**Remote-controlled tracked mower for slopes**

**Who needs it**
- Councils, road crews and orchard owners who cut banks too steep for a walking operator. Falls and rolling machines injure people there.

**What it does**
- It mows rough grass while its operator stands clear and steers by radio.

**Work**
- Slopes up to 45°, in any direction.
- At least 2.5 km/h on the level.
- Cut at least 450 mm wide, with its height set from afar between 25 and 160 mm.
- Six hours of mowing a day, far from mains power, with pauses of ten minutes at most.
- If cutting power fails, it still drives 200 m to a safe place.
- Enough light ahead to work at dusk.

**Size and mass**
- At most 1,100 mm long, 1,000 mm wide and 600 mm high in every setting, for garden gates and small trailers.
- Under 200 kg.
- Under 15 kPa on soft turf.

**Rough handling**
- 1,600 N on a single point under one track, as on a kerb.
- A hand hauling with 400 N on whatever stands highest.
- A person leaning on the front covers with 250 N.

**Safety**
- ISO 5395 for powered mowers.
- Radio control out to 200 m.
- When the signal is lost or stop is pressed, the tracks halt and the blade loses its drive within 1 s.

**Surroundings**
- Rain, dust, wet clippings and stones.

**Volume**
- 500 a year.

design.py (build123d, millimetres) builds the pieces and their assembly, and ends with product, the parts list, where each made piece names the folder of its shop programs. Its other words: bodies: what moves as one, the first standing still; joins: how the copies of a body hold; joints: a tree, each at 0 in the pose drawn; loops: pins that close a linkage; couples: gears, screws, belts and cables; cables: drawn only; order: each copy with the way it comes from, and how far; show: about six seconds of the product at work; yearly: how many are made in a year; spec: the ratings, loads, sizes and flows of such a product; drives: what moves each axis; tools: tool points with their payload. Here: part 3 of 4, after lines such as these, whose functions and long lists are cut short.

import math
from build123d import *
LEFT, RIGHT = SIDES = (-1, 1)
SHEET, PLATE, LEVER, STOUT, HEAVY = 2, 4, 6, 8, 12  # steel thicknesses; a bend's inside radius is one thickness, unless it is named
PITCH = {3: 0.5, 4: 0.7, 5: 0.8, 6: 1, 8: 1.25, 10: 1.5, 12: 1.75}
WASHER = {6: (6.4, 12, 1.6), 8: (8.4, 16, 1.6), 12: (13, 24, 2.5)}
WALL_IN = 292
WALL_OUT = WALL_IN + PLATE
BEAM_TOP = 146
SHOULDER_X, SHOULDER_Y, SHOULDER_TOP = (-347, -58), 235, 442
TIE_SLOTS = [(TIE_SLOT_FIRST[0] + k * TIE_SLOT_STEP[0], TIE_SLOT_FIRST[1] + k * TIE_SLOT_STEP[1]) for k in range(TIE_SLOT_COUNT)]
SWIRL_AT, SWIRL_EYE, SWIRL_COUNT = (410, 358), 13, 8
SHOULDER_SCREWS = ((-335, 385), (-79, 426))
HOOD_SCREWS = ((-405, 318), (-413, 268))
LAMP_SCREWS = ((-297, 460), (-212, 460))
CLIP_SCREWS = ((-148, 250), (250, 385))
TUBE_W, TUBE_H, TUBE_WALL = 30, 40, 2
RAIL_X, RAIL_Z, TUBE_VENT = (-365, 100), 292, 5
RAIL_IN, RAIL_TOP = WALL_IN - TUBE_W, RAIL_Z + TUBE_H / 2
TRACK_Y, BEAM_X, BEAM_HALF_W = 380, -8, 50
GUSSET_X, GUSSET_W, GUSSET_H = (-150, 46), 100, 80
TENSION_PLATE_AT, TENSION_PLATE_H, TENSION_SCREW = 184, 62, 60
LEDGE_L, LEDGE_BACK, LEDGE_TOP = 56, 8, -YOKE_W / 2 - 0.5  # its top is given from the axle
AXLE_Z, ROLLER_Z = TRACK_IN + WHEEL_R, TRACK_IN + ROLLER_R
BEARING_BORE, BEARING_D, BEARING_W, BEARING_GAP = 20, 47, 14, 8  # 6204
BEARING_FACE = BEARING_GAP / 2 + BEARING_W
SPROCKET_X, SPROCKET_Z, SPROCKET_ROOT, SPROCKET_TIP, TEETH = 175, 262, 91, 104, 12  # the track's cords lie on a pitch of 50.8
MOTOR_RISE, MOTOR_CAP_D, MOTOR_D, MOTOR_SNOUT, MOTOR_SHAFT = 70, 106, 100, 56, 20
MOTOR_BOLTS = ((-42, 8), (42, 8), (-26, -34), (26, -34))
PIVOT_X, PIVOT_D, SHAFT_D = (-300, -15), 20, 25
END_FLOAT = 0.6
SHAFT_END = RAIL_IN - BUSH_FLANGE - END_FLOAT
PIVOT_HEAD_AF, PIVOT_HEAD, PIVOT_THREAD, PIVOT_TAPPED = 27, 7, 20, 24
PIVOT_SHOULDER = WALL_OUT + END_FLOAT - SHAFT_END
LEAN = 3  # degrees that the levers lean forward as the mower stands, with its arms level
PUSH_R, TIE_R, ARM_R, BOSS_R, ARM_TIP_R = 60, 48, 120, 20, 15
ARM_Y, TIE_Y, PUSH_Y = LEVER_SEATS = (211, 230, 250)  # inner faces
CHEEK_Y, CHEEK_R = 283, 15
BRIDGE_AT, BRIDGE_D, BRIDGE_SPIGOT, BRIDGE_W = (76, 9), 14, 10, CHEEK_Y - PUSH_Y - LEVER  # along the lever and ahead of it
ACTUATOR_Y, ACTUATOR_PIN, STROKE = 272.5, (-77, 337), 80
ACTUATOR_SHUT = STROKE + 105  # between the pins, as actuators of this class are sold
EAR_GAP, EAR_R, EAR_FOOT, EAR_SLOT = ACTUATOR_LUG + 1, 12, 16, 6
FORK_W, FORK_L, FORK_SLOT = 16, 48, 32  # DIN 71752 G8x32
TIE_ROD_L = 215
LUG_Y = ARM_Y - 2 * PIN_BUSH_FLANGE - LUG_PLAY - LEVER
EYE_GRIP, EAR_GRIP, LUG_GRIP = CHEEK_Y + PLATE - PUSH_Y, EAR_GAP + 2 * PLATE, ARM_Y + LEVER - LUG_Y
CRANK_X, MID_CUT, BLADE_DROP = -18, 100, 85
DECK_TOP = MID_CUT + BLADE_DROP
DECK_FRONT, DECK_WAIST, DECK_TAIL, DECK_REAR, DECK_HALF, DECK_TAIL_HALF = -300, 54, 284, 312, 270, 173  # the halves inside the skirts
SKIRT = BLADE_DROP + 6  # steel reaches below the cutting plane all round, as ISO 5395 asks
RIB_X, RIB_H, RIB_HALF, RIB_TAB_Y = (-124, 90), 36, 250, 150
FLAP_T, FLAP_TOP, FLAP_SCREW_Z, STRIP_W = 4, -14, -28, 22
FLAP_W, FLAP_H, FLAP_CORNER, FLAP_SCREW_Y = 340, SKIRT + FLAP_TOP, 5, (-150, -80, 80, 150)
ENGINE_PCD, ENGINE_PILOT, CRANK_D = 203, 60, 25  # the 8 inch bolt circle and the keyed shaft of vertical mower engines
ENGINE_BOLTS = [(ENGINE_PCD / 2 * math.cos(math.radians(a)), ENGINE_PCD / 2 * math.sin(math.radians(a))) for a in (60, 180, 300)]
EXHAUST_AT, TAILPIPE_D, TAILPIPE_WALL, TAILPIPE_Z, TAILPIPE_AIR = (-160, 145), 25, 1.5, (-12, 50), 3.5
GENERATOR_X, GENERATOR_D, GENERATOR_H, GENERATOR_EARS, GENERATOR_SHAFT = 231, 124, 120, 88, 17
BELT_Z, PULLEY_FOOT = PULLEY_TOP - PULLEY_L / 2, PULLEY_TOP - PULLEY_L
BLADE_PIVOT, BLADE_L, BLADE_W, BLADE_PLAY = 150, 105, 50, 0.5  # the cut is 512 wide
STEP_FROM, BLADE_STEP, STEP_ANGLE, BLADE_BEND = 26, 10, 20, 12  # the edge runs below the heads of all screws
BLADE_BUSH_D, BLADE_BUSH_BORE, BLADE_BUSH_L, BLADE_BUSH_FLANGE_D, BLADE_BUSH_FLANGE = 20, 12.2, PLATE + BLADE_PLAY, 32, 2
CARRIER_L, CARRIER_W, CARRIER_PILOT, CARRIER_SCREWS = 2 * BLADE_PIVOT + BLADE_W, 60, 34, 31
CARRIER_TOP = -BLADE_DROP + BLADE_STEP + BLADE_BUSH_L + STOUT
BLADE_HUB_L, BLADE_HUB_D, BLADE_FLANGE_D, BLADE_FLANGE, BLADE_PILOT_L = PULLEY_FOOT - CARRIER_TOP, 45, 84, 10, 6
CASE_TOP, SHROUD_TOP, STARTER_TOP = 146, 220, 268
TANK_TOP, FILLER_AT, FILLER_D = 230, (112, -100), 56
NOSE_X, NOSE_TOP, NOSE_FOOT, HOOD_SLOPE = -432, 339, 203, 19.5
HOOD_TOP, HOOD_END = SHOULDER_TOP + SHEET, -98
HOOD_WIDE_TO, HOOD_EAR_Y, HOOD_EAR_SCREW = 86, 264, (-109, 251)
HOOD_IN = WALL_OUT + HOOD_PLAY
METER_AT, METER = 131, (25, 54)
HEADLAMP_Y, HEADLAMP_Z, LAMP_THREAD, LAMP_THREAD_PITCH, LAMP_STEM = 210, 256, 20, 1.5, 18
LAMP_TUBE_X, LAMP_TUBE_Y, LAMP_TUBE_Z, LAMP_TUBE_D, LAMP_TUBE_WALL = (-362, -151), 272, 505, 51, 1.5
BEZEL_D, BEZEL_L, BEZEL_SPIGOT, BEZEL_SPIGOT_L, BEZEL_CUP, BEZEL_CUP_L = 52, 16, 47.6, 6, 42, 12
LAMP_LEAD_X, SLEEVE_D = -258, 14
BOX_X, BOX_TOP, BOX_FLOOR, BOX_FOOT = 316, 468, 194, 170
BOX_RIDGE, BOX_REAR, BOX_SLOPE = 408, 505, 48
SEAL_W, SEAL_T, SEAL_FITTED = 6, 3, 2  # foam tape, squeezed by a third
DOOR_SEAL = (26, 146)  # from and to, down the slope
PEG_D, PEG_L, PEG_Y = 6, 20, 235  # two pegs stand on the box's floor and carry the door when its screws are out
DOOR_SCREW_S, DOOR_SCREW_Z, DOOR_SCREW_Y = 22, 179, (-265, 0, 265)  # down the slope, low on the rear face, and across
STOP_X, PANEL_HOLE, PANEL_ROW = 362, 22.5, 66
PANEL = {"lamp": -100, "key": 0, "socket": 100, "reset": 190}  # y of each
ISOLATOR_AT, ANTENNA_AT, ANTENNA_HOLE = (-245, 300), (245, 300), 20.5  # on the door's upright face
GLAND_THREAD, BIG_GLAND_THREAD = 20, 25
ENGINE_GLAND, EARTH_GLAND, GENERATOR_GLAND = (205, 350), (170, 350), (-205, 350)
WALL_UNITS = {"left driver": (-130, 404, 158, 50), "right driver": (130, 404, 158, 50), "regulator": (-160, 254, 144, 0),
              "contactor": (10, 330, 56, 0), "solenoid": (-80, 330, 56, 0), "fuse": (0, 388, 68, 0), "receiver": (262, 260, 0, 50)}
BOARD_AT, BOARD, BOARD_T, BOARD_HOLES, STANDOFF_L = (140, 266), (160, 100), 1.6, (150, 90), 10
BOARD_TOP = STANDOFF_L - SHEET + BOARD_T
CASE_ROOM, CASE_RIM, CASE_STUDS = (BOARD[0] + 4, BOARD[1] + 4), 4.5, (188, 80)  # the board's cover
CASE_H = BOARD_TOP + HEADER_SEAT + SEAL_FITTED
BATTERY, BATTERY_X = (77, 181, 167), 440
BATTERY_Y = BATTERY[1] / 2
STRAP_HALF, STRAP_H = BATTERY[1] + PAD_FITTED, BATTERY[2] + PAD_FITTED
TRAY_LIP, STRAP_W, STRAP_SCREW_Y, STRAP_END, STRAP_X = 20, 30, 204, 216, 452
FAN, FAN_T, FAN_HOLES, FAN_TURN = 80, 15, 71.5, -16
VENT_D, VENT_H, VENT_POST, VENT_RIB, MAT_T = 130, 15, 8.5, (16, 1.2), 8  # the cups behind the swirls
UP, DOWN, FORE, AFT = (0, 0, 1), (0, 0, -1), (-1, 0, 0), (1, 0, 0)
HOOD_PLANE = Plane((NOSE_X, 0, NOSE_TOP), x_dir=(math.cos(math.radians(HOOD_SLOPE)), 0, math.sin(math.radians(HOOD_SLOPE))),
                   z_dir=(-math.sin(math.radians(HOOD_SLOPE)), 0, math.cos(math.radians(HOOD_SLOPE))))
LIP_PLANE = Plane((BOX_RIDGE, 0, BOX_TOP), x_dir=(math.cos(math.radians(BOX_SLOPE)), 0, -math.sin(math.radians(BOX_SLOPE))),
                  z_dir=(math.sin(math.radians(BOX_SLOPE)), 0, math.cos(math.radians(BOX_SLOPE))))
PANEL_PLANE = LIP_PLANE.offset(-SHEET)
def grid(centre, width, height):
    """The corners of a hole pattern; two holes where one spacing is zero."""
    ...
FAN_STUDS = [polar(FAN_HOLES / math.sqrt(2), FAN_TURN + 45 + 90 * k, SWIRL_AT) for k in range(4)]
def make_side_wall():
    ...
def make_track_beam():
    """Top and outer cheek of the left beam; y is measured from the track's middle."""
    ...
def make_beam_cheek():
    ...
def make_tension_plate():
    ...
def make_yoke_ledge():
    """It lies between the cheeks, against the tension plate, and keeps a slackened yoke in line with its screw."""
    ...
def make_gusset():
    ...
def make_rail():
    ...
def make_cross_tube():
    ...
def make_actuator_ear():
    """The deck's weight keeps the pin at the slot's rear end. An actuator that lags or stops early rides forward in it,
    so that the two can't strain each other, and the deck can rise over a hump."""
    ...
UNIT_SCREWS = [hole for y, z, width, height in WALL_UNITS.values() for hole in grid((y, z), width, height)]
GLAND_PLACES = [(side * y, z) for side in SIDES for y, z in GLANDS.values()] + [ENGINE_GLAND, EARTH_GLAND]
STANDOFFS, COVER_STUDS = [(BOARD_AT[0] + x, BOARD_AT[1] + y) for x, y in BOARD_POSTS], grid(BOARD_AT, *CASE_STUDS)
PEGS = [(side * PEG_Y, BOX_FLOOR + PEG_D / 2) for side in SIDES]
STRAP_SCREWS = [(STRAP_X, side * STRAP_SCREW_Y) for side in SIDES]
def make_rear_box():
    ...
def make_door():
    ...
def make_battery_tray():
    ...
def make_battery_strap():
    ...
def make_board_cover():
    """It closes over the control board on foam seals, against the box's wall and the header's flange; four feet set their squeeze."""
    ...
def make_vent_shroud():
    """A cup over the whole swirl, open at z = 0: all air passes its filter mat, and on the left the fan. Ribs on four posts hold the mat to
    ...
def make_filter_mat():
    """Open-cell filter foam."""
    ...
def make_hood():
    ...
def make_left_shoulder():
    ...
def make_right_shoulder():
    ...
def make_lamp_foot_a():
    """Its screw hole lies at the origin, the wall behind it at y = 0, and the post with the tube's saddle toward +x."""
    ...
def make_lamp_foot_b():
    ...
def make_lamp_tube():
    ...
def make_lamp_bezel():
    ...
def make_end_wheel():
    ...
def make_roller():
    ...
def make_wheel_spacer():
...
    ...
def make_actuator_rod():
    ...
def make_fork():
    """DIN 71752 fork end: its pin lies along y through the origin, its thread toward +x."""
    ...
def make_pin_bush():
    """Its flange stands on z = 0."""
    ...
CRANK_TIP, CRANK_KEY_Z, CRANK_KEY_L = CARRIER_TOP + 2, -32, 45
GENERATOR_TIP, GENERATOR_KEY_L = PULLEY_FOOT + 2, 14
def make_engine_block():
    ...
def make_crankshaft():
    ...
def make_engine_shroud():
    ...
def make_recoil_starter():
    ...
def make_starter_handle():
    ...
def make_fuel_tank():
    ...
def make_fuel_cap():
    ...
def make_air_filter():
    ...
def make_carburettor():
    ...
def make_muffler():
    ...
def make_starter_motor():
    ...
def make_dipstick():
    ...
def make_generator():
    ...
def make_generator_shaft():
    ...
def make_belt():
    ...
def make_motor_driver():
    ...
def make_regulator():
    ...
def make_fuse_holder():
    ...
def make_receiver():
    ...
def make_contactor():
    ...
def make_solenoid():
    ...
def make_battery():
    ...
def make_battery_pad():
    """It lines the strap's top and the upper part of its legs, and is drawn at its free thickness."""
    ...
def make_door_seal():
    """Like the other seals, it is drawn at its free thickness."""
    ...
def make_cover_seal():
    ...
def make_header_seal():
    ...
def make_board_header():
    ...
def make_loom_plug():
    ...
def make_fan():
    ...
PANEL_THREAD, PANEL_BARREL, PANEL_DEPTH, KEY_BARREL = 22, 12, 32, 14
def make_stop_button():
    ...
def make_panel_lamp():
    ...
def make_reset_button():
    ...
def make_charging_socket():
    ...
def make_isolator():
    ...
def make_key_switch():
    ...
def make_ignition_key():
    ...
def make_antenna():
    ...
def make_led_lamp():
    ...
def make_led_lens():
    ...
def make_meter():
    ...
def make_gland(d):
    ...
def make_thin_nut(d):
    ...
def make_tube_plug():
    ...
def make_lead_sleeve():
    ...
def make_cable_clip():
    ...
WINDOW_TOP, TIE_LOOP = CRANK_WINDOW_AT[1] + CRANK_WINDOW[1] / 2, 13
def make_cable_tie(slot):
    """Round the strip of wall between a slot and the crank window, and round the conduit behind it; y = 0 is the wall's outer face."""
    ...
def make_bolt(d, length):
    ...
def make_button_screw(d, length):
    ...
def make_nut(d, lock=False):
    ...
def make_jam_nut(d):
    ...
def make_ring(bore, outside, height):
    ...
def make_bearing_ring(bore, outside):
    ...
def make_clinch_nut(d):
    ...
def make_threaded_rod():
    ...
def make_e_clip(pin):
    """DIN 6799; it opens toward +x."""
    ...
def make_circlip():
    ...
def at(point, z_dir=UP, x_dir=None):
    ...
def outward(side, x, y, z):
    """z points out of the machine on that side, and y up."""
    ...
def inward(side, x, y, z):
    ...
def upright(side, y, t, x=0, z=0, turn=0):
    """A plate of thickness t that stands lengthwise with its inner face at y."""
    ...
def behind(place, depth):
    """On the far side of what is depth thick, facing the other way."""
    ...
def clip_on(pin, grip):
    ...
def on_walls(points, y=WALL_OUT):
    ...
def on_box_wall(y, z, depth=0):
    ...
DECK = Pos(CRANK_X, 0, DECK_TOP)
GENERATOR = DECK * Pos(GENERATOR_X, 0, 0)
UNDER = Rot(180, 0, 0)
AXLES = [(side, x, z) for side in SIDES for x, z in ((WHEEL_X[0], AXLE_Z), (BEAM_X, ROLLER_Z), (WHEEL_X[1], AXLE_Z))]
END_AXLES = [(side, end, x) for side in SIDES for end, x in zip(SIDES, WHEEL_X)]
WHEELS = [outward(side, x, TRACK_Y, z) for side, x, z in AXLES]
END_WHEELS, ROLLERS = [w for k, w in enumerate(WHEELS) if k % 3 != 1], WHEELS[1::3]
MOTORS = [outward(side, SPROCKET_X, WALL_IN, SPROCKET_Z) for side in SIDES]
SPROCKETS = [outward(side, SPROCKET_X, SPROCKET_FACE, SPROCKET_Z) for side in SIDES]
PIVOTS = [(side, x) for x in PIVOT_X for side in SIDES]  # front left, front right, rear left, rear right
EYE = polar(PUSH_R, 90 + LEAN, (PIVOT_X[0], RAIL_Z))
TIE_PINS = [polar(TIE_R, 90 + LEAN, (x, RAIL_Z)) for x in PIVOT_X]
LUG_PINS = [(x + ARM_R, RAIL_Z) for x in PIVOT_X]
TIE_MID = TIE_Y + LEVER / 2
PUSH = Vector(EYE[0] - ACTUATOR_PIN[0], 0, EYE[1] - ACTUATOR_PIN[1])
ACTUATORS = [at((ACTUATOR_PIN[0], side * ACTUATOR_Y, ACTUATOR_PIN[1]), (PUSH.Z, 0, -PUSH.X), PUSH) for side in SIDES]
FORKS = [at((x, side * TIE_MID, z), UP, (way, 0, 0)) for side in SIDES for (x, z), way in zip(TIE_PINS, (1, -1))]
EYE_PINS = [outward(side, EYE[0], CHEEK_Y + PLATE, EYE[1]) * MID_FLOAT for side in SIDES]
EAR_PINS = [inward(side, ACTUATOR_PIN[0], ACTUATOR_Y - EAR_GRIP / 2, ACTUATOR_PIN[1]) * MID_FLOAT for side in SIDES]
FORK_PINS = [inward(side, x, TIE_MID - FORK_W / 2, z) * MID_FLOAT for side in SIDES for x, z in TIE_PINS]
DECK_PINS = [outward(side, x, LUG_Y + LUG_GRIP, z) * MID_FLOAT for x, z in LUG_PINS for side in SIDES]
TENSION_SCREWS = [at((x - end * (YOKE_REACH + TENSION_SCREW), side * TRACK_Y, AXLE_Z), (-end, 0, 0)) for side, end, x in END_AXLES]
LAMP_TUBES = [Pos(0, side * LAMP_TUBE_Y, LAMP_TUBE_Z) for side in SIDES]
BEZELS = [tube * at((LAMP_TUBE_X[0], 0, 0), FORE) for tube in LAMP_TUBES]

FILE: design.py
HEADLAMPS = [at((NOSE_X, side * HEADLAMP_Y, HEADLAMP_Z), FORE) for side in SIDES]
LAMPS = HEADLAMPS + [bezel * Pos(0, 0, BEZEL_L - BEZEL_CUP_L) for bezel in BEZELS]
GLANDS_AT, BIG_GLAND = [at((BOX_X, y, z), FORE) for y, z in GLAND_PLACES], at((BOX_X, *GENERATOR_GLAND), FORE)
ON_BOARD = on_box_wall(*BOARD_AT, BOARD_TOP)
VENTS = [inward(side, SWIRL_AT[0], WALL_IN, SWIRL_AT[1]) * Rot(0, 0, side * FAN_TURN) for side in SIDES]
STOP = Pos(STOP_X, 0, BOX_TOP)
ON_PANEL = {name: PANEL_PLANE.location * Pos(PANEL_ROW, y) for name, y in PANEL.items()}
ISOLATOR, ANTENNA = (at((BOX_REAR + SHEET, *place), AFT) for place in (ISOLATOR_AT, ANTENNA_AT))
DOOR_SCREWS = [LIP_PLANE.location * Pos(DOOR_SCREW_S, y) for y in DOOR_SCREW_Y] + [at((BOX_REAR + SHEET, y, DOOR_SCREW_Z), AFT) for y in DOOR_SCREW_Y]
EAR_SCREWS = [Pos(HOOD_EAR_SCREW[0], side * HOOD_EAR_SCREW[1], HOOD_TOP) for side in SIDES]
FLAP = DECK * at((DECK_REAR, 0, FLAP_SCREW_Z), AFT, (0, 1, 0))
CARRIER = DECK * Pos(0, 0, CARRIER_TOP)
BLADE_BUSHES = [CARRIER * Rot(0, 0, turn) * Pos(BLADE_PIVOT, 0, -STOUT - BLADE_BUSH_L) for turn in (180, 0)]
UNDER_DECK = [DECK * Pos(x, y, -PLATE) * UNDER for x, y in ENGINE_BOLTS + GENERATOR_BOLTS]
MOTOR_WASHERS = [motor * Pos(x, y, PLATE) for motor in MOTORS for x, y in MOTOR_BOLTS]
TENSION_PLATES = [at((BEAM_X + end * TENSION_PLATE_AT, side * TRACK_Y, AXLE_Z), (end, 0, 0), (0, end, 0)) for side, end, _ in END_AXLES]
GUSSETS = [at((x + PLATE * (side < 0), side * WALL_OUT, BEAM_TOP), (side, 0, 0), (0, side, 0)) for side in SIDES for x in GUSSET_X]
CROSS_TUBES = [Pos(x, 0, z) * Rot(0, 0, 90) for x, z in ((RAIL_X[0] - TUBE_W / 2, RAIL_Z), (BOX_X + 2 * SHEET + TUBE_W / 2, BOX_FLOOR - SHEET - TUBE_H / 2))]
EARS = [upright(side, y, PLATE, *ACTUATOR_PIN) for side in SIDES for y in (ACTUATOR_Y + EAR_GAP / 2, ACTUATOR_Y - EAR_GRIP / 2)]
BRIDGES = [upright(side, PUSH_Y + LEVER, BRIDGE_W, PIVOT_X[0], RAIL_Z, 90 + LEAN) * Pos(*BRIDGE_AT, BRIDGE_W / 2) for side in SIDES]
LEDGES = [at((BEAM_X + end * (TENSION_PLATE_AT + HEAVY), side * TRACK_Y, AXLE_Z + LEDGE_TOP), UP, (end, 0, 0)) for side, end, _ in END_AXLES]
PIN_BUSHES = [way(side, x, y, z) for way, y in ((inward, ARM_Y), (outward, LUG_Y + LEVER)) for x, z in LUG_PINS for side in SIDES]
PIN_CLIPS = [clip_on(pin, grip) for pins, grip in ((EYE_PINS, EYE_GRIP), (EAR_PINS, EAR_GRIP), (FORK_PINS, FORK_W)) for pin in pins]
FLAP_SCREWS = [FLAP * Pos(y, 0, FLAP_T + SHEET) for y in FLAP_SCREW_Y]
DECK_SCREWS = [DECK * Pos(x, y, SHEET) for x, y in COVER_SCREWS] + [behind(DECK * Pos(x, y), PLATE + SHEET) for x, y in GUARD_SCREWS]
PANEL_NUTS = [behind(screw, PLATE + SHEET) for screw in on_walls(SHOULDER_SCREWS)] + [behind(screw, 2 * SHEET) for screw in EAR_SCREWS + DOOR_SCREWS]
M8_WASHER, M12_WASHER = WASHER[8][2], WASHER[12][2]


def each(piece, places):
    return [place * piece for place in places]


if __name__ == "__main__":
    assembly = Compound(children=[
        *each(make_side_wall(), [upright(side, WALL_IN, PLATE) for side in SIDES]),  # Side wall
        *each(make_track_beam(), [Pos(BEAM_X, side * TRACK_Y) * Rot(0, 0, 90 + 90 * side) for side in SIDES]),  # Track beam
        *each(make_beam_cheek(), [upright(side, TRACK_Y - BEAM_HALF_W, PLATE, BEAM_X) for side in SIDES]),  # Beam cheek
        *each(make_tension_plate(), TENSION_PLATES),  # Tension plate
        *each(make_yoke_ledge(), LEDGES),  # Yoke ledge
        *each(make_gusset(), GUSSETS),  # Gusset
        *each(make_rail(), [Pos(0, side * (WALL_IN - TUBE_W / 2), RAIL_Z) for side in SIDES]),  # Rail
        *each(make_cross_tube(), CROSS_TUBES),  # Cross tube
        *each(make_actuator_ear(), EARS),  # Actuator ear
        Pos() * make_rear_box(),  # Rear box-1
        Pos() * make_door(),  # Door-1
        *each(make_ring(0, PEG_D, PEG_L), [at((BOX_REAR + SHEET, y, z), FORE) for y, z in PEGS]),  # Door peg
        *each(make_door_seal(), [PANEL_PLANE.location * Pos(sum(DOOR_SEAL) / 2, side * (WALL_OUT - SEAL_W / 2), -SHEET) for side in SIDES]),  # Door seal
        Pos() * make_hood(),  # Hood-1
        Pos() * make_left_shoulder(),  # Left shoulder-1
        Pos() * make_right_shoulder(),  # Right shoulder-1
        *each(make_lamp_tube(), LAMP_TUBES),  # Lamp tube
        *each(make_lamp_bezel(), BEZELS),  # Lamp bezel
        *each(make_lamp_foot_a(), [Pos(x, side * WALL_IN, z) * Rot(0, 0, 90 + 90 * side) for side, (x, z) in zip(SIDES, LAMP_SCREWS)]),  # Lamp foot A
        *each(make_lamp_foot_b(), [Pos(x, side * WALL_IN, z) * Rot(0, 0, 90 + 90 * side) for side, (x, z) in zip(SIDES, LAMP_SCREWS[::-1])]),  # Lamp foot B
        *each(make_tube_plug(), [tube * at((LAMP_TUBE_X[1], 0, 0), AFT) for tube in LAMP_TUBES]),  # Tube plug
        *each(make_lead_sleeve(), [Pos(LAMP_LEAD_X, side * LAMP_TUBE_Y, SHOULDER_TOP - 5) for side in SIDES]),  # Lead sleeve
        *each(make_led_lamp(), LAMPS),  # LED lamp
        *each(make_led_lens(), LAMPS),  # LED lens
        HOOD_PLANE.location * Pos(METER_AT, 0) * make_meter(),  # Battery meter-1
        *each(make_button_screw(6, 16), on_walls(HOOD_SCREWS, HOOD_IN + SHEET)),  # Hood screw
        *each(make_nut(6, lock=True), [behind(hole, PLATE) for hole in on_walls(HOOD_SCREWS)]),  # Hood nut
        *each(make_button_screw(5, 10), on_walls(SHOULDER_SCREWS) + EAR_SCREWS + DOOR_SCREWS),  # Panel screw
        *each(make_clinch_nut(5), PANEL_NUTS),  # Panel nut
        *each(make_button_screw(6, 16), on_walls(LAMP_SCREWS)),  # Lamp screw
        *each(make_nut(6, lock=True), [behind(screw, 2 * PLATE) for screw in on_walls(LAMP_SCREWS)]),  # Lamp nut

        *each(make_track(), [Pos(0, side * TRACK_Y) * Rot(90, 0, 0) for side in SIDES]),  # Track
        *each(make_end_wheel(), END_WHEELS),  # End wheel
        *each(make_roller(), ROLLERS),  # Roller
        *each(make_bearing_ring(BEARING_BORE, 28.6), [w * Pos(0, 0, z) for w in WHEELS for z in (-BEARING_FACE, BEARING_GAP / 2)]),  # Bearing inner ring
        *each(make_bearing_ring(28.7, BEARING_D), [w * Pos(0, 0, z) for w in WHEELS for z in (-BEARING_FACE, BEARING_GAP / 2)]),  # Bearing outer ring
        *each(make_bearing_sleeve(), WHEELS),  # Bearing sleeve
        *each(make_circlip(), [w * Pos(0, 0, BEARING_FACE) for w in WHEELS]),  # Circlip
        *each(make_wheel_spacer(), [w * Rot(turn, 0, 0) * Pos(0, 0, -BEARING_FACE) for w in END_WHEELS for turn in (0, 180)]),  # Wheel spacer
        *each(make_roller_spacer(), [w * Rot(turn, 0, 0) * Pos(0, 0, -BEARING_FACE) for w in ROLLERS for turn in (0, 180)]),  # Roller spacer
        *each(make_yoke(), [at((x, side * TRACK_Y, AXLE_Z), UP, (end, 0, 0)) for side, end, x in END_AXLES]),  # Yoke
        *each(make_bolt(12, 120), [w * Pos(0, 0, BEAM_HALF_W + M12_WASHER) for w in WHEELS]),  # Axle bolt
        *each(make_ring(*WASHER[12]), [w * Rot(turn, 0, 0) * Pos(0, 0, BEAM_HALF_W) for w in WHEELS for turn in (0, 180)]),  # Axle washer
        *each(make_nut(12, lock=True), [behind(w, BEAM_HALF_W + M12_WASHER) for w in WHEELS]),  # Axle nut
        *each(make_bolt(10, TENSION_SCREW), TENSION_SCREWS),  # Tension screw
        *each(make_nut(10), [at((BEAM_X + end * TENSION_PLATE_AT, side * TRACK_Y, AXLE_Z), (-end, 0, 0)) for side, end, _ in END_AXLES]),  # Tension nut
        *each(make_gearcase(), MOTORS),  # Gearcase
        *each(make_motor_can(), MOTORS),  # Motor can
        *each(make_motor_end(), MOTORS),  # Motor end
        *each(make_motor_shaft(), MOTORS),  # Motor shaft
        *each(make_key(MOTOR_SHAFT, MOTOR_KEY_L), [motor * Pos(0, 0, MOTOR_KEY_Z) for motor in MOTORS]),  # Sprocket key
        *each(make_sprocket(), SPROCKETS),  # Sprocket
        *each(make_sprocket_hub(), SPROCKETS),  # Sprocket hub
        *each(make_end_washer(), SPROCKETS + [behind(GENERATOR, -PULLEY_FOOT)]),  # End washer
        *each(make_bolt(8, 20), [place * Pos(0, 0, PLATE) for place in SPROCKETS + [behind(GENERATOR, -PULLEY_FOOT)]]),  # End screw
        *each(make_ring(*WASHER[8]), MOTOR_WASHERS + UNDER_DECK),  # Mounting washer
        *each(make_bolt(8, 20), [washer * Pos(0, 0, M8_WASHER) for washer in MOTOR_WASHERS + UNDER_DECK]),  # Mounting bolt

        *each(make_pivot_bush(), [outward(side, x, RAIL_IN, RAIL_Z) for side, x in PIVOTS]),  # Pivot bush
        *each(make_pivot_bolt(), [outward(side, x, WALL_OUT + END_FLOAT, RAIL_Z) for side, x in PIVOTS]),  # Pivot bolt
        outward(LEFT, PIVOT_X[0], 0, RAIL_Z) * make_lift_shaft(),  # Lift shaft-1
        *each(make_crank_stub(), [outward(side, PIVOT_X[1], SHAFT_END, RAIL_Z) for side in SIDES]),  # Crank stub
        *each(make_lift_arm(), [upright(side, ARM_Y, LEVER, x, RAIL_Z) for side, x in PIVOTS]),  # Lift arm
        *each(make_tie_lever(), [upright(side, TIE_Y, LEVER, x, RAIL_Z, 90 + LEAN) for side, x in PIVOTS]),  # Tie lever
        *each(make_push_lever(), [upright(side, PUSH_Y, LEVER, PIVOT_X[0], RAIL_Z, 90 + LEAN) for side in SIDES]),  # Push lever
        *each(make_lever_cheek(), [upright(side, CHEEK_Y, PLATE, PIVOT_X[0], RAIL_Z, 90 + LEAN) for side in SIDES]),  # Lever cheek
        *each(make_lever_bridge(), BRIDGES),  # Lever bridge
        *each(make_actuator(), ACTUATORS),  # Actuator
        *each(make_actuator_wiper(), ACTUATORS),  # Actuator wiper
        *each(make_actuator_rod(), [actuator * Pos(PUSH.length, 0) for actuator in ACTUATORS]),  # Actuator rod
        *each(make_fork(), FORKS),  # Fork end
        *each(make_nut(8), [fork * at((FORK_L, 0, 0), AFT) for fork in FORKS]),  # Fork nut
        *each(make_threaded_rod(), [fork * at(((PIVOT_X[1] - PIVOT_X[0] - TIE_ROD_L) / 2, 0, 0), FORE) for fork in FORKS[::2]]),  # Tie rod
        *each(make_eye_pin(), EYE_PINS),  # Eye pin
        *each(make_ear_pin(), EAR_PINS),  # Ear pin
        *each(make_fork_pin(), FORK_PINS),  # Fork pin
        *each(make_lug_pin(), DECK_PINS),  # Lug pin
        *each(make_e_clip(8), PIN_CLIPS),  # Pin clip
        *each(make_e_clip(12), [clip_on(pin, LUG_GRIP) for pin in DECK_PINS]),  # Lug clip
        *each(make_pin_bush(), PIN_BUSHES),  # Pin bush

        DECK * make_deck(),  # Deck-1
        *each(make_deck_skirt(), [DECK * Pos(0, 0, -SKIRT / 2) * Rot(turn, 0, 0) for turn in (180, 0)]),  # Deck skirt
        *each(make_deck_rib(), [DECK * at((x - PLATE / 2, 0, 0), AFT, (0, 1, 0)) for x in RIB_X]),  # Deck rib
        *each(make_deck_lug(), [upright(side, LUG_Y, LEVER, x, z) for x, z in LUG_PINS for side in SIDES]),  # Deck lug
        FLAP * make_rear_flap(),  # Rear flap-1
        FLAP * Pos(0, 0, FLAP_T) * make_rear_strip(),  # Rear strip-1
        *each(make_button_screw(6, 20), FLAP_SCREWS),  # Flap screw
        *each(make_nut(6, lock=True), [behind(screw, SHEET + FLAP_T + PLATE) for screw in FLAP_SCREWS]),  # Flap nut
        DECK * make_generator_cover(),  # Generator cover-1
        DECK * Pos(0, 0, -PLATE) * make_belt_guard(),  # Belt guard-1
        *each(make_bolt(6, 12), DECK_SCREWS),  # Cover screw
        *each(make_clinch_nut(6), [behind(screw, SHEET + PLATE) for screw in DECK_SCREWS]),  # Cover nut
        DECK * make_engine_block(),  # Engine block-1
        DECK * make_engine_shroud(),  # Engine shroud-1
        DECK * Pos(0, 0, SHROUD_TOP) * make_recoil_starter(),  # Recoil starter-1
        DECK * Pos(0, 0, TANK_TOP + 10) * Rot(0, 0, 22) * make_starter_handle(),  # Starter handle-1
        DECK * make_fuel_tank(),  # Fuel tank-1
        DECK * Pos(*FILLER_AT, TANK_TOP + 4) * make_fuel_cap(),  # Fuel cap-1
        DECK * make_air_filter(),  # Air filter-1
        DECK * make_carburettor(),  # Carburettor-1
        DECK * make_muffler(),  # Muffler-1
        DECK * Pos(*EXHAUST_AT) * make_tailpipe(),  # Tailpipe-1
        DECK * make_starter_motor(),  # Starter motor-1
        DECK * make_dipstick(),  # Dipstick-1
        DECK * make_crankshaft(),  # Crankshaft-1
        DECK * Pos(0, 0, CRANK_KEY_Z) * make_key(CRANK_D, CRANK_KEY_L),  # Crank key-1
        DECK * Pos(0, 0, BELT_Z) * make_engine_pulley(),  # Engine pulley-1
        GENERATOR * make_generator(),  # Generator-1
        GENERATOR * make_generator_shaft(),  # Generator shaft-1
        GENERATOR * Pos(0, 0, BELT_Z + 1) * make_key(GENERATOR_SHAFT, GENERATOR_KEY_L),  # Generator key-1
        GENERATOR * Pos(0, 0, BELT_Z) * make_generator_pulley(),  # Generator pulley-1
        DECK * Pos(0, 0, BELT_Z) * make_belt(),  # Belt-1
        CARRIER * make_blade_hub(),  # Blade hub-1
        CARRIER * make_blade_carrier(),  # Blade carrier-1
        *each(make_blade(), [bush * Pos(0, 0, -BLADE_STEP) for bush in BLADE_BUSHES]),  # Blade
        *each(make_blade_bush(), BLADE_BUSHES),  # Blade bush
        behind(CARRIER, STOUT) * make_blade_washer(),  # Blade washer-1
        behind(CARRIER, 2 * STOUT) * make_bolt(10, 40),  # Centre screw-1
        *each(make_bolt(8, 20), [behind(CARRIER * Pos(end * CARRIER_SCREWS, 0), STOUT) for end in SIDES]),  # Carrier screw
        *each(make_bolt(12, 25), [behind(bush, BLADE_BUSH_FLANGE) for bush in BLADE_BUSHES]),  # Blade bolt
        *each(make_jam_nut(12), [bush * Pos(0, 0, BLADE_BUSH_L + STOUT) for bush in BLADE_BUSHES]),  # Blade nut

        Pos(BATTERY_X, 0, BOX_FLOOR) * make_battery_tray(),  # Battery tray-1
        *each(make_battery(), [Pos(BATTERY_X, side * BATTERY_Y, BOX_FLOOR + SHEET) for side in SIDES]),  # Battery
        Pos(STRAP_X, 0, BOX_FLOOR + SHEET) * make_battery_strap(),  # Battery strap-1
        Pos(STRAP_X, 0, BOX_FLOOR + SHEET + STRAP_H) * make_battery_pad(),  # Battery pad-1
        *each(make_button_screw(6, 12), [Pos(x, y, BOX_FLOOR + 2 * SHEET) for x, y in STRAP_SCREWS]),  # Strap screw
        *each(make_clinch_nut(6), [behind(Pos(x, y, BOX_FLOOR), SHEET) for x, y in STRAP_SCREWS]),  # Strap nut
        *each(make_motor_driver(), [on_box_wall(*WALL_UNITS[name][:2]) for name in ("left driver", "right driver")]),  # Motor driver
        on_box_wall(*WALL_UNITS["regulator"][:2]) * make_regulator(),  # Regulator-1
        on_box_wall(*WALL_UNITS["contactor"][:2]) * make_contactor(),  # Contactor-1
        on_box_wall(*WALL_UNITS["solenoid"][:2]) * make_solenoid(),  # Starter solenoid-1
        on_box_wall(*WALL_UNITS["fuse"][:2]) * make_fuse_holder(),  # Fuse holder-1
        on_box_wall(*WALL_UNITS["receiver"][:2]) * make_receiver(),  # Receiver-1
        *each(make_button_screw(4, 8), [behind(on_box_wall(y, z), SHEET) for y, z in UNIT_SCREWS]),  # Unit screw
        *each(make_ring(3, 4.2, STANDOFF_L), [on_box_wall(y, z, -SHEET) for y, z in STANDOFFS]),  # Standoff
        on_box_wall(*BOARD_AT, STANDOFF_L - SHEET) * make_control_board(),  # Control board-1
        *each(make_button_screw(3, 6), [on_box_wall(y, z, BOARD_TOP) for y, z in STANDOFFS]),  # Board screw
        ON_BOARD * make_board_header(),  # Board header-1
        ON_BOARD * make_loom_plug(),  # Loom plug-1
        on_box_wall(*BOARD_AT) * make_board_cover(),  # Board cover-1
        on_box_wall(*BOARD_AT, SEAL_FITTED) * make_cover_seal(),  # Cover seal-1
        on_box_wall(*BOARD_AT, CASE_H) * make_header_seal(),  # Header seal-1
        *each(make_ring(0, 4, 16), [on_box_wall(y, z, -SHEET) for y, z in COVER_STUDS]),  # Board cover stud
        *each(make_nut(4, lock=True), [on_box_wall(y, z, CASE_RIM) for y, z in COVER_STUDS]),  # Board cover nut
        *each(make_vent_shroud(), VENTS),  # Vent shroud
        *each(make_filter_mat(), VENTS),  # Filter mat
        VENTS[0] * Pos(0, 0, VENT_H) * make_fan(),  # Fan-1
        *each(make_ring(0, 4, 40), [inward(LEFT, x, WALL_OUT, z) for x, z in FAN_STUDS]),  # Fan stud
        *each(make_ring(0, 4, 25), [inward(RIGHT, x, WALL_OUT, z) for x, z in FAN_STUDS]),  # Vent stud
        *each(make_nut(4, lock=True), [inward(side, x, WALL_IN - VENT_H - FAN_T * (side == LEFT), z) for side in SIDES for x, z in FAN_STUDS]),  # Fan nut
        STOP * make_stop_button(),  # Stop button-1
        ISOLATOR * make_isolator(),  # Main switch-1
        ON_PANEL["lamp"] * make_panel_lamp(),  # Fault lamp-1
        ON_PANEL["key"] * make_key_switch(),  # Key switch-1
        ON_PANEL["key"] * make_ignition_key(),  # Ignition key-1
        ON_PANEL["socket"] * make_charging_socket(),  # Charging socket-1
        ON_PANEL["reset"] * make_reset_button(),  # Overvoltage switch-1
        *each(make_thin_nut(PANEL_THREAD), [behind(unit, SHEET) for unit in (STOP, *ON_PANEL.values(), ISOLATOR)]),  # Switch nut
        ANTENNA * make_antenna(),  # Antenna-1
        *each(make_gland(GLAND_THREAD), GLANDS_AT),  # Gland
        BIG_GLAND * make_gland(BIG_GLAND_THREAD),  # Generator gland-1
        behind(BIG_GLAND, SHEET) * make_thin_nut(BIG_GLAND_THREAD),  # Generator gland nut-1
        *each(make_thin_nut(GLAND_THREAD), [behind(unit, SHEET) for unit in (*GLANDS_AT, ANTENNA, *HEADLAMPS)]),  # Gland nut
        *each(make_cable_clip(), [inward(side, x, WALL_IN, z) for side in SIDES for x, z in CLIP_SCREWS]),  # Cable clip
        *each(make_button_screw(6, 16), on_walls(CLIP_SCREWS)),  # Clip screw
        *each(make_nut(6, lock=True), [behind(screw, PLATE + 2) for screw in on_walls(CLIP_SCREWS)]),  # Clip nut
        *each(make_cable_tie(0), [Pos(TIE_SLOTS[0][0], side * WALL_OUT, WINDOW_TOP) * Rot(0, 0, 90 + 90 * side) for side in SIDES]),  # Short tie
        *each(make_cable_tie(1), [Pos(TIE_SLOTS[1][0], side * WALL_OUT, WINDOW_TOP) * Rot(0, 0, 90 + 90 * side) for side in SIDES]),  # Long tie
    ])


# ---------------------------------------------------------------- product

SILVER, RED, BLACK, ZINC = "#a9adb2 paint", "#d3202a paint", "#1c1c1e paint", "zinc steel"
S235, S355, DC01, C45, STAINLESS = "mild steel S235", "structural steel S355", "steel DC01", "steel C45", "stainless steel 304"
ENGINE = "vertical-shaft four-stroke petrol engine 224 cc 4.5 kW, recoil and 24 V electric start, flywheel brake 8 N m set by spring and released by 24 V magnet"
GEARMOTOR = "brushless DC gear motor 24 V 500 W, 36:1 to 83 rpm, with Hall sensors and spring brake"
ACTUATOR = "linear actuator 24 V 60 W 1500 N, stroke 80, 185 shut, self-locking lead screw with limit switches"
DYNAMO = "three-phase permanent-magnet generator 28 V 2000 W"
LED_LAMP = "LED headlight 24 V 6 W, stem M20x1.5"
BEARING = "sealed ball bearing 6204-2RS, 20 x 47 x 14"
CONNECTOR = "sealed and keyed 35-way connector AMPSEAL, 8 A a way: upright board header 776231 and plug 776164"
FOAM_TAPE = "self-adhesive EPDM foam tape 6 x 3"
KEY_SWITCH = "key switch 22 mm 24 V 10 A, with key"


def thread(d, start, end, male=False, pitch=None):
    return {"male": male, "d": d, "pitch": pitch or PITCH[d], "from": list(start), "to": list(end)}


def tapped(d, places, z0, z1):
    return [thread(d, (x, y, z0), (x, y, z1)) for x, y in places]


def made(name, material, finish, threads=()):
    return name, {"folder": name.lower().replace(" ", "_"), "material": material, "finish": finish, **({"threads": list(threads)} if threads else {})}


def bought(name, what, finish=None, material=None, grams=None, threads=None, **more):
    given = {"finish": finish, "material": material, "grams": grams, "threads": threads}
    return name, {"bought": what, **{key: value for key, value in given.items() if value}, **more}


def unit_threads(name):
    return tapped(4, grid((0, 0), *WALL_UNITS[name][2:]), 0, 8)


PANEL_MALE = [thread(PANEL_THREAD, (0, 0, 0), (0, 0, -PANEL_BARREL), True, 1)]
pieces = dict([
    made("Side wall", S355, SILVER), made("Track beam", S235, SILVER), made("Beam cheek", S235, SILVER), made("Gusset", S235, SILVER),
    made("Tension plate", S235, SILVER, tapped(10, [(0, 0)], 0, HEAVY)), made("Yoke ledge", S235, SILVER),
    made("Rail", S235, SILVER), made("Cross tube", S235, SILVER), made("Actuator ear", S235, SILVER),
    made("Rear box", DC01, SILVER), made("Door", DC01, SILVER), made("Hood", DC01, SILVER),
    made("Left shoulder", DC01, SILVER), made("Right shoulder", DC01, SILVER),
    made("Lamp tube", STAINLESS, "stainless steel"), made("Lamp foot A", STAINLESS, "stainless steel"), made("Lamp foot B", STAINLESS, "stainless steel"),
    made("Lamp bezel", STAINLESS, "polished stainless steel",
         [thread(LAMP_THREAD, (0, 0, BEZEL_L - BEZEL_CUP_L), (0, 0, -BEZEL_SPIGOT_L), pitch=LAMP_THREAD_PITCH)]),
    made("End wheel", "ductile iron", RED), made("Roller", "ductile iron", RED),
    made("Bearing sleeve", C45, ZINC), made("Wheel spacer", C45, ZINC), made("Roller spacer", C45, ZINC),
    made("Yoke", S235, ZINC), made("Sprocket", S355, RED), made("Sprocket hub", S355, RED), made("End washer", S235, ZINC),
    made("Pivot bush", "phosphor bronze", "bronze"),
    made("Pivot bolt", C45, ZINC, [thread(12, (0, 0, -PIVOT_SHOULDER - PIVOT_RELIEF), (0, 0, -PIVOT_SHOULDER - PIVOT_THREAD), True)]),
    made("Lift shaft", S355, SILVER, [thread(12, (0, 0, end * SHAFT_END), (0, 0, end * (SHAFT_END - PIVOT_TAPPED))) for end in SIDES]),
    made("Crank stub", S355, SILVER, tapped(12, [(0, 0)], 0, -PIVOT_TAPPED)),
    made("Lift arm", S235, SILVER), made("Tie lever", S235, SILVER), made("Push lever", S355, SILVER),
    made("Lever cheek", S235, SILVER), made("Lever bridge", S235, SILVER),
    made("Eye pin", C45, ZINC), made("Ear pin", C45, ZINC), made("Fork pin", C45, ZINC), made("Lug pin", C45, ZINC),
    made("Deck", S235, BLACK), made("Deck skirt", S235, BLACK), made("Deck rib", S235, BLACK), made("Deck lug", S235, BLACK),
    made("Rear flap", "rubber EPDM", "black rubber"), made("Rear strip", DC01, BLACK), made("Tailpipe", STAINLESS, "stainless steel"),
    made("Generator cover", DC01, SILVER), made("Belt guard", DC01, BLACK),
    made("Engine pulley", C45, ZINC), made("Generator pulley", C45, ZINC),
    made("Blade hub", C45, ZINC, tapped(8, [(end * CARRIER_SCREWS, 0) for end in SIDES], 0, BLADE_FLANGE)),
    made("Blade carrier", S355, BLACK, tapped(12, [(end * BLADE_PIVOT, 0) for end in SIDES], 0, -STOUT)),
    made("Blade", "alloy steel 42CrMo4", BLACK), made("Blade bush", C45, ZINC), made("Blade washer", S355, ZINC),
    made("Battery tray", DC01, BLACK), made("Battery strap", DC01, BLACK), made("Control board", "FR4", "green"),
    made("Board cover", "ABS V0", "black plastic"), made("Vent shroud", "ABS V0", "black plastic"), made("Filter mat", "foam", "black rubber"),

    bought("Track", "rubber track 130 x 50.8 x 37 with steel cords and drive bars", "#2b2b2b rubber", "rubber", 8000),
    bought("Gearcase", GEARMOTOR, "aluminium", "aluminium A380", 2200, tapped(8, MOTOR_BOLTS, 0, -18)),
    bought("Motor can", GEARMOTOR, BLACK, S235, 3100), bought("Motor end", GEARMOTOR, "aluminium", "aluminium A380", 600),
    bought("Motor shaft", GEARMOTOR, "steel", "alloy steel 42CrMo4", 600, tapped(8, [(0, 0)], MOTOR_TIP, MOTOR_TIP - 20)),
    bought("Actuator", ACTUATOR, "aluminium", "aluminium 6063-T6", 850), bought("Actuator wiper", ACTUATOR, "black plastic", "PA6", 10),
    bought("Actuator rod", ACTUATOR, "polished stainless steel", STAINLESS, 200),
    bought("Engine block", ENGINE, "#55575a paint", "aluminium A380", 10400, tapped(8, ENGINE_BOLTS, 0, 20)),
    bought("Engine shroud", ENGINE, "#242426 plastic", "PA6", 700), bought("Recoil starter", ENGINE, "#1c1c1e plastic", "PA6", 500),
    bought("Starter handle", ENGINE, "#4a4a4c plastic", "PA6", 40), bought("Fuel tank", ENGINE, "#1c1c1e plastic", "HDPE", 1700),
    bought("Fuel cap", ENGINE, "#303032 plastic", "PA6", 40), bought("Air filter", ENGINE, "#1c1c1e plastic", "PA6", 300),
    bought("Carburettor", ENGINE, "#77787a paint", "aluminium A380", 400), bought("Muffler", ENGINE, "blackened steel", DC01, 800),
    bought("Starter motor", ENGINE, BLACK, S235, 900), bought("Dipstick", ENGINE, "black plastic", "PA6", 50),
    bought("Crankshaft", ENGINE, "steel", "alloy steel 42CrMo4", 1100, tapped(10, [(0, 0)], CRANK_TIP, CRANK_TIP + 30)),
    bought("Generator", DYNAMO, "aluminium", "aluminium A380", 2900, tapped(8, [(0, y) for _, y in GENERATOR_BOLTS], 0, 18)),
    bought("Generator shaft", DYNAMO, "steel", C45, 1500, tapped(8, [(0, 0)], GENERATOR_TIP, GENERATOR_TIP + 20)),
    bought("Belt", "cogged V-belt AX28, 13 x 8 x 711 inside", "black rubber", "rubber", 80),
    bought("Sprocket key", "parallel key DIN 6885 A 6x6x28", "steel", C45), bought("Crank key", "parallel key DIN 6885 A 8x7x45", "steel", C45),
    bought("Generator key", "parallel key DIN 6885 A 5x5x14", "steel", C45),
    bought("Bearing inner ring", BEARING, "steel", "bearing steel 100Cr6", 35), bought("Bearing outer ring", BEARING, "steel", "bearing steel 100Cr6", 70),
    bought("Circlip", "internal circlip DIN 472 47x1.75", "blackened steel", "spring steel", flexible=True),
    bought("Pin bush", "flanged plain bush ISO 3547 12 x 14 x 7, bronze with PTFE", "bronze", "phosphor bronze"),
    bought("Fork end", "fork end DIN 71752 G8x32", ZINC, "free-cutting steel 11SMnPb30", threads=[thread(8, (FORK_L, 0, 0), (FORK_SLOT, 0, 0))]),

    bought("Battery", "sealed lead-acid battery 12 V 20 Ah", "#202022 plastic", "ABS", 6000),
    bought("Battery pad", "self-adhesive EPDM foam tape 30 x 6", "black rubber", "foam"),
    *(bought(name, FOAM_TAPE, "black rubber", "foam") for name in ("Door seal", "Cover seal", "Header seal")),
    bought("Board header", CONNECTOR, "black plastic", "PBT-GF30", 35), bought("Loom plug", CONNECTOR, "black plastic", "PBT-GF30", 40),
    bought("Motor driver", "brushless motor driver 24 V 60 A with soft start and brake output", "aluminium", "aluminium 6063-T6", 450, unit_threads("left driver")),
    bought("Regulator", "rectifier and charge regulator 28 V 80 A", "aluminium", "aluminium 6063-T6", 800, unit_threads("regulator")),
    bought("Contactor", "contactor 24 V 150 A", "black plastic", "PBT-GF30", 250, unit_threads("contactor")),
    bought("Starter solenoid", "starter solenoid 24 V 100 A", "brass", S235, 200, unit_threads("solenoid")),
    bought("Fuse holder", "fuse holder 32 V with strip fuses 2 x 80 A and 2 x 40 A, and blade fuses 10 A and 2 x 7.5 A", "black plastic", "PBT-GF30", 180,
           unit_threads("fuse")),
    bought("Receiver", "radio receiver 2.4 GHz 5 V, six channels on one PPM line, with fail-safe, range 300 m", "black plastic", "ABS", 20,
           unit_threads("receiver")),
    bought("Antenna", "puck antenna 2.4 GHz", "black plastic", "ASA", 30, [thread(GLAND_THREAD, (0, 0, 0), (0, 0, -PANEL_BARREL), True, 1.5)]),
    bought("Fan", "fan 80 x 15, 24 V 2 W", "black plastic", "PBT-GF30", 60),
    bought("Stop button", "emergency stop button 22 mm 24 V 10 A, opening contact", "#d8201c plastic", "PC", 50, PANEL_MALE),
    bought("Main switch", "battery isolator switch 48 V 150 A", "#c0281e plastic", "PA6", 90, PANEL_MALE),
    bought("Fault lamp", "panel lamp 22 mm 24 V 0.5 W", "#e07a1c plastic", "PC", 15, PANEL_MALE),
    bought("Key switch", KEY_SWITCH, "chrome", "zinc", 50, PANEL_MALE), bought("Ignition key", KEY_SWITCH, "black plastic", "PA6", 8),
    bought("Charging socket", "charging socket 28 V 10 A with cap", "black plastic", "PA6", 25, PANEL_MALE),
    bought("Overvoltage switch", "overvoltage reset button 22 mm 24 V 3 A", "#1f8a4c plastic", "PC", 20, PANEL_MALE),
    bought("Battery meter", "snap-in battery meter 24 V 0.3 W", "black plastic", "ABS", 25),
    bought("LED lamp", LED_LAMP, "aluminium", "aluminium 6061-T6", 45, [thread(LAMP_THREAD, (0, 0, 0), (0, 0, -LAMP_STEM), True, LAMP_THREAD_PITCH)]),
    bought("LED lens", LED_LAMP, "clear", "PC", 4),
    bought("Gland", "cable gland M20x1.5 with an insert to suit its cables", "black plastic", "PA6", 10,
           [thread(GLAND_THREAD, (0, 0, 0), (0, 0, -9), True, 1.5)]),
    bought("Gland nut", "lock nut M20x1.5", "black plastic", "PA6", 2, [thread(GLAND_THREAD, (0, 0, 0), (0, 0, 4), pitch=1.5)]),
    bought("Generator gland", "cable gland M25x1.5 with an insert for three cores", "black plastic", "PA6", 16,
           [thread(BIG_GLAND_THREAD, (0, 0, 0), (0, 0, -9), True, 1.5)]),
    bought("Generator gland nut", "lock nut M25x1.5", "black plastic", "PA6", 3, [thread(BIG_GLAND_THREAD, (0, 0, 0), (0, 0, 4), pitch=1.5)]),
    bought("Switch nut", "panel nut M22x1", "nickel", "brass C360", 5, [thread(PANEL_THREAD, (0, 0, 0), (0, 0, 4), pitch=1)]),
    bought("Tube plug", "ribbed plug for tube 51 x 1.5", "black plastic", "LDPE"), bought("Lead sleeve", "cable sleeve 14 x 6", "black rubber", "rubber EPDM"),
    bought("Cable clip", "P-clip 6", "black plastic", "PA6"),
    bought("Short tie", "cable tie 4.8 x 120", "black plastic", "PA6", flexible=True),
    bought("Long tie", "cable tie 4.8 x 160", "black plastic", "PA6", flexible=True),

    # Each screw that has no lock nut or jam nut goes in with medium thread locker; the blade bolts and the centre screw are class 10.9, the others 8.8
    *(bought(name, what, ZINC) for name, what in {
        "Hood screw": "ISO7380 M6x16", "Hood nut": "ISO7040 M6", "Lamp screw": "ISO7380 M6x16", "Lamp nut": "ISO7040 M6",
        "Panel screw": "ISO7380 M5x10", "Panel nut": "CLINCH M5", "Clip screw": "ISO7380 M6x16", "Clip nut": "ISO7040 M6",
        "Axle bolt": "ISO4017 M12x120", "Axle washer": "ISO7089 M12", "Axle nut": "ISO7040 M12",
        "Tension screw": "ISO4017 M10x60", "Tension nut": "ISO4032 M10",
        "End screw": "ISO4017 M8x20", "Mounting bolt": "ISO4017 M8x20", "Mounting washer": "ISO7089 M8",
        "Tie rod": "ROD M8x215", "Fork nut": "ISO4032 M8", "Pin clip": "DIN6799 6", "Lug clip": "DIN6799 9",
        "Flap screw": "ISO7380 M6x20", "Flap nut": "ISO7040 M6", "Cover screw": "ISO4017 M6x12", "Cover nut": "CLINCH M6",
        "Centre screw": "ISO4017 M10x40", "Carrier screw": "ISO4017 M8x20", "Blade bolt": "ISO4017 M12x25", "Blade nut": "ISO4035 M12",
        "Strap screw": "ISO7380 M6x12", "Strap nut": "CLINCH M6", "Unit screw": "ISO7380 M4x8",
        "Standoff": "STANDOFF M3x10", "Board screw": "ISO7045 M3x6", "Board cover stud": "STUD M4x16", "Board cover nut": "ISO10511 M4",
        "Fan stud": "STUD M4x40", "Vent stud": "STUD M4x25", "Fan nut": "ISO10511 M4", "Door peg": "STUD M6x20"}.items()),
])


def names(piece, *numbers):
    return [f"{piece}-{k}" for k in numbers]


def span(piece, first, last):
    return names(piece, *range(first, last + 1))


def put(copies, way=None, travel=None, **more):
    return {"put": [copies] if isinstance(copies, str) else copies, **({"from": list(way), "travel": travel} if way else {}), **more}


def across(side):
    return [0, side, 0]


def hinge(name, on, at_xz, y=0, **more):
    return {"name": name, "type": "hinge", "on": on, "moves": name, "at": [at_xz[0], y, at_xz[1]], "axis": [0, -1, 0], **more}


def shaft_turn(length):
    """Degrees that the lift shaft has turned when the actuators are that long between their pins."""
    base = Vector(ACTUATOR_PIN[0] - PIVOT_X[0], ACTUATOR_PIN[1] - RAIL_Z)
    corner = math.acos((base.length ** 2 + PUSH_R ** 2 - length ** 2) / (2 * base.length * PUSH_R))
    return math.degrees(math.atan2(base.Y, base.X) + corner) - 90 - LEAN


HANDS = (("left", LEFT, 1), ("right", RIGHT, 2))  # name, side and the number of that side's copy
LOWEST, HIGHEST = shaft_turn(ACTUATOR_SHUT), shaft_turn(ACTUATOR_SHUT + STROKE)
ENGINE_CASE = [f"{part}-1" for part in ("Engine block", "Engine shroud", "Recoil starter", "Starter handle", "Fuel tank", "Fuel cap", "Air filter",
                                        "Carburettor", "Muffler", "Starter motor", "Dipstick")]
WHEEL_COPIES = ["End wheel-1", "Roller-1", "End wheel-2", "End wheel-3", "Roller-2", "End wheel-4"]
WHEEL_NAMES = [f"{hand} {place}" for hand, _, _ in HANDS for place in ("front wheel", "roller", "rear wheel")]

ON_LIFT_SHAFT = ("Lift arm", "Tie lever", "Push lever", "Lever cheek", "Lever bridge", "Pivot bolt", "Eye pin", "Pin clip", "Pin bush")

bodies = {
    "frame": ["Side wall-1"],
    "lift shaft": ["Lift shaft-1", *(copy for piece in ON_LIFT_SHAFT for copy in names(piece, 1, 2))],
    "deck": ["Deck-1", *span("Deck skirt", 1, 2), *span("Deck rib", 1, 2), *span("Deck lug", 1, 4), *span("Pin bush", 5, 8), *span("Lug pin", 1, 4),
             *span("Lug clip", 1, 4), "Rear flap-1", "Rear strip-1", *span("Flap screw", 1, 4), *span("Flap nut", 1, 4), "Generator cover-1",
             "Belt guard-1", *span("Cover screw", 1, 10), *span("Cover nut", 1, 10), *ENGINE_CASE, "Tailpipe-1", "Generator-1", "Belt-1",
             *span("Mounting washer", 9, 13), *span("Mounting bolt", 9, 13)],
    "blade": ["Crankshaft-1", "Crank key-1", "Engine pulley-1", "Blade hub-1", "Blade carrier-1", "Blade washer-1", "Centre screw-1",
              *(copy for piece in ("Carrier screw", "Blade bush", "Blade bolt", "Blade nut") for copy in names(piece, 1, 2))],
    "first knife": ["Blade-1"],
    "second knife": ["Blade-2"],
    "generator": ["Generator shaft-1", "Generator key-1", "Generator pulley-1", "End washer-3", "End screw-3"],
}
joints = [
    hinge("lift shaft", "frame", (PIVOT_X[0], RAIL_Z), range=[LOWEST, HIGHEST]),
    hinge("deck", "lift shaft", LUG_PINS[0], range=[-HIGHEST, -LOWEST]),
    {"name": "blade", "type": "hinge", "on": "deck", "moves": "blade", "at": [CRANK_X, 0, DECK_TOP], "axis": list(DOWN)},
    *({"name": knife, "type": "hinge", "on": "blade", "moves": knife, "at": list(bush.position), "axis": list(UP), "holds_by": "load"}
      for knife, bush in zip(("first knife", "second knife"), BLADE_BUSHES)),
    {"name": "generator", "type": "hinge", "on": "deck", "moves": "generator", "at": [CRANK_X + GENERATOR_X, 0, DECK_TOP], "axis": list(DOWN)},
]
loops, couples = [], [{"follows": "generator", "drive": "blade", "between": ["Generator pulley-1", "Engine pulley-1"], "belt": "Belt-1"}]
drives = [{"joint": "blade", "by": ["Engine block-1", "Crankshaft-1"], "rated": 14, "peak": 15, "speed": 2800 * 6, "brake": True}]
joins = [*([copy, "Deck-1", "weld"] for copy in span("Deck skirt", 1, 2) + span("Deck rib", 1, 2) + span("Deck lug", 1, 4)),
         ["Cross tube-2", "Rear box-1", "weld"], ["Tailpipe-1", "Muffler-1", "weld"], ["Board header-1", "Control board-1", "solder"],
         ["Battery meter-1", "Hood-1", "snap"], ["Loom plug-1", "Board header-1", "snap"], ["Battery pad-1", "Battery strap-1", "glue"],
         *([seal, "Door-1", "glue"] for seal in span("Door seal", 1, 2)), *([seal, "Board cover-1", "glue"] for seal in ("Cover seal-1", "Header seal-1")),
         *([copy, "Deck-1", "press"] for copy in span("Cover nut", 1, 10)),
         *([bush, seat, "press"] for bush, seat in zip(span("Pin bush", 1, 8), span("Lift arm", 1, 4) + span("Deck lug", 1, 4))),
         *([copy, "Door-1", "press"] for copy in span("Panel nut", 7, 9) + span("Door peg", 1, 2)),
         *([copy, "Rear box-1", "press"]
           for copy in span("Panel nut", 10, 12) + span("Strap nut", 1, 2) + span("Standoff", 1, len(STANDOFFS)) + span("Board cover stud", 1, 4)),
         *([copy, "Side wall-1", "press"] for copy in span("Fan stud", 1, 4)), *([copy, "Side wall-2", "press"] for copy in span("Vent stud", 1, 4))]

for k, (name, copy, (side, x, z)) in enumerate(zip(WHEEL_NAMES, WHEEL_COPIES, AXLES)):
    bodies[name] = [copy, f"Circlip-{k + 1}", *names("Bearing outer ring", 2 * k + 1, 2 * k + 2)]
    joints.append(hinge(name, "frame", (x, z), side * TRACK_Y))
    joins += [[ring, copy, "press"] for ring in names("Bearing outer ring", 2 * k + 1, 2 * k + 2)]
    hand, _, n = HANDS[side > 0]
    couples.append({"follows": name, "drive": f"{hand} sprocket", "between": [copy, f"Sprocket-{n}"], "belt": f"Track-{n}"})

for hand, side, n in HANDS:
    pair = (2 * n - 1, 2 * n)
    wall, beam, shoulder = f"Side wall-{n}", f"Track beam-{n}", f"{hand.capitalize()} shoulder-1"
    bodies[f"{hand} sprocket"] = [f"{piece}-{n}" for piece in ("Motor shaft", "Sprocket key", "Sprocket", "Sprocket hub", "End washer", "End screw")]
    bodies[f"{hand} crank"] = [f"Crank stub-{n}", *(f"{piece}-{n + 2}" for piece in ("Lift arm", "Tie lever", "Pivot bolt", "Pin bush"))]
    bodies[f"{hand} tie rod"] = [f"Tie rod-{n}", *names("Fork end", *pair), *names("Fork nut", *pair), *names("Fork pin", *pair),
                                 *names("Pin clip", 2 * n + 3, 2 * n + 4)]
    bodies[f"{hand} actuator"] = [f"Actuator-{n}", f"Actuator wiper-{n}", f"Ear pin-{n}", f"Pin clip-{n + 2}"]
    bodies[f"{hand} rod"] = [f"Actuator rod-{n}"]
    joints += [hinge(f"{hand} sprocket", "frame", (SPROCKET_X, SPROCKET_Z), side * TRACK_Y),
               hinge(f"{hand} crank", "frame", (PIVOT_X[1], RAIL_Z), side * RAIL_IN, range=[LOWEST, HIGHEST]),
               hinge(f"{hand} tie rod", "lift shaft", TIE_PINS[0], side * TIE_MID, range=[-HIGHEST, -LOWEST]),
               hinge(f"{hand} actuator", "frame", ACTUATOR_PIN, side * ACTUATOR_Y, range=[-1, 5]),
               {"name": f"{hand} lift", "type": "slide", "on": f"{hand} actuator", "moves": f"{hand} rod", "at": [EYE[0], side * ACTUATOR_Y, EYE[1]],
                "axis": list(PUSH.normalized()), "range": [ACTUATOR_SHUT - PUSH.length, ACTUATOR_SHUT + STROKE - PUSH.length]}]
    loops += [{"between": between, "at": [x, side * y, z], "axis": [0, -1, 0]} for between, y, (x, z) in (
        ([f"{hand} rod", "lift shaft"], ACTUATOR_Y, EYE), ([f"{hand} tie rod", f"{hand} crank"], TIE_MID, TIE_PINS[1]),
        (["deck", f"{hand} crank"], ARM_Y, LUG_PINS[1]))]
    drives += [{"joint": f"{hand} sprocket", "by": [f"Gearcase-{n}", f"Motor shaft-{n}"], "rated": 48, "peak": 110, "speed": 500, "brake": True},
               {"joint": f"{hand} lift", "by": [f"Actuator-{n}", f"Actuator rod-{n}"], "rated": 1500, "peak": 1500, "speed": 7, "brake": True}]
    joins += [[a, b, "weld"] for a, b in (  # MIG fillets on steel, TIG on the lamp tubes
        (beam, wall), (f"Beam cheek-{n}", beam), (f"Rail-{n}", wall), ("Cross tube-1", wall), ("Cross tube-1", f"Rail-{n}"), ("Cross tube-2", wall),
        ("Rear box-1", wall),
        *((plate, other) for plate in names("Tension plate", *pair) + names("Yoke ledge", *pair) for other in (beam, f"Beam cheek-{n}")),
        *((gusset, other) for gusset in names("Gusset", *pair) for other in (beam, wall)), *((ear, f"Rail-{n}") for ear in names("Actuator ear", *pair)),
        *((f"{piece}-{n}", "Lift shaft-1") for piece in ("Lift arm", "Tie lever", "Push lever")),
        *((f"{piece}-{n + 2}", f"Crank stub-{n}") for piece in ("Lift arm", "Tie lever")),
        (f"Lever bridge-{n}", f"Push lever-{n}"), (f"Lever cheek-{n}", f"Lever bridge-{n}"), (f"Sprocket hub-{n}", f"Sprocket-{n}"),
        *((f"{piece}-{n}", f"Lamp tube-{n}") for piece in ("Lamp foot A", "Lamp foot B", "Lamp bezel")))]
    joins += [[f"Pivot bush-{n}", f"Rail-{n}", "press"], [f"Pivot bush-{n + 2}", f"Rail-{n}", "press"], [f"Tube plug-{n}", f"Lamp tube-{n}", "press"],
              [f"Lead sleeve-{n}", shoulder, "press"], *([nut, shoulder, "press"] for nut in names("Panel nut", *pair, 4 + n)),
              [f"Short tie-{n}", wall, "tie"], [f"Long tie-{n}", wall, "tie"]]

# Order of assembly: the clinch parts go into the loose sheets, then the frame is welded and coated
order = [{"group": "rear box", "steps": [put("Rear box-1"), put(span("Panel nut", 10, 12), FORE, 5), put(span("Strap nut", 1, 2), DOWN, 5),
                                         put(span("Standoff", 1, len(STANDOFFS)) + span("Board cover stud", 1, 4), FORE, 20)]}]
for (hand, side, n), stud in zip(HANDS, ("Fan stud", "Vent stud")):
    pair = (2 * n - 1, 2 * n)
    order.append({"group": f"{hand} wall", "steps": [put(f"Side wall-{n}"), put(span(stud, 1, 4), across(side), 45)]})
    order.append({"group": f"{hand} side", "steps": [
        put(f"Track beam-{n}"), put(names("Tension plate", *pair), DOWN, 80), put(f"Beam cheek-{n}", DOWN, 80), put(names("Yoke ledge", *pair), DOWN, 30),
        put(f"@{hand} wall", across(-side), 20), put(names("Gusset", *pair), UP, 20), put(f"Rail-{n}", across(-side), 20),
        put(f"Actuator ear-{pair[0]}", UP, 20), put(f"Actuator ear-{pair[1]}", UP, 20)]})
order += [put("@left side"), put(span("Cross tube", 1, 2), across(RIGHT), 40), put("@rear box", UP, 40), put("@right side", across(RIGHT), 40)]

# The lift linkage
order.append({"group": "lift shaft", "steps": [put("Lift shaft-1"), *(
    put(f"{piece}-{n}", across(side), travel) for _, side, n in HANDS
    for piece, travel in (("Lift arm", 55), ("Tie lever", 35), ("Push lever", 15), ("Lever bridge", 10), ("Lever cheek", 10))),
    *(put(f"Pin bush-{n}", across(-side), 10) for _, side, n in HANDS)]})
for hand, side, n in HANDS:
    order += [put(names("Pivot bush", n, n + 2), across(-side), 40),
              {"group": f"{hand} crank", "steps": [put(f"Crank stub-{n}"), put(f"Lift arm-{n + 2}", across(side), 55),
                                                   put(f"Tie lever-{n + 2}", across(side), 35), put(f"Pin bush-{n + 2}", across(-side), 10)]}]
order.append(put("@lift shaft", UP, 150))
for hand, side, n in HANDS:
    order += [put(f"@{hand} crank", across(-side), 20), put(names("Pivot bolt", n, n + 2), across(side), 65),
              put([f"Actuator-{n}", f"Actuator wiper-{n}", f"Actuator rod-{n}"], turn={"at": [EYE[0], 0, EYE[1]], "axis": across(LEFT), "angle": 12},
                  path=[[30, 0, 0], [0, 0, 130]]),
              put(f"Eye pin-{n}", across(side), 48), put(f"Ear pin-{n}", across(-side), 30), put(names("Pin clip", n, n + 2), UP, 12)]
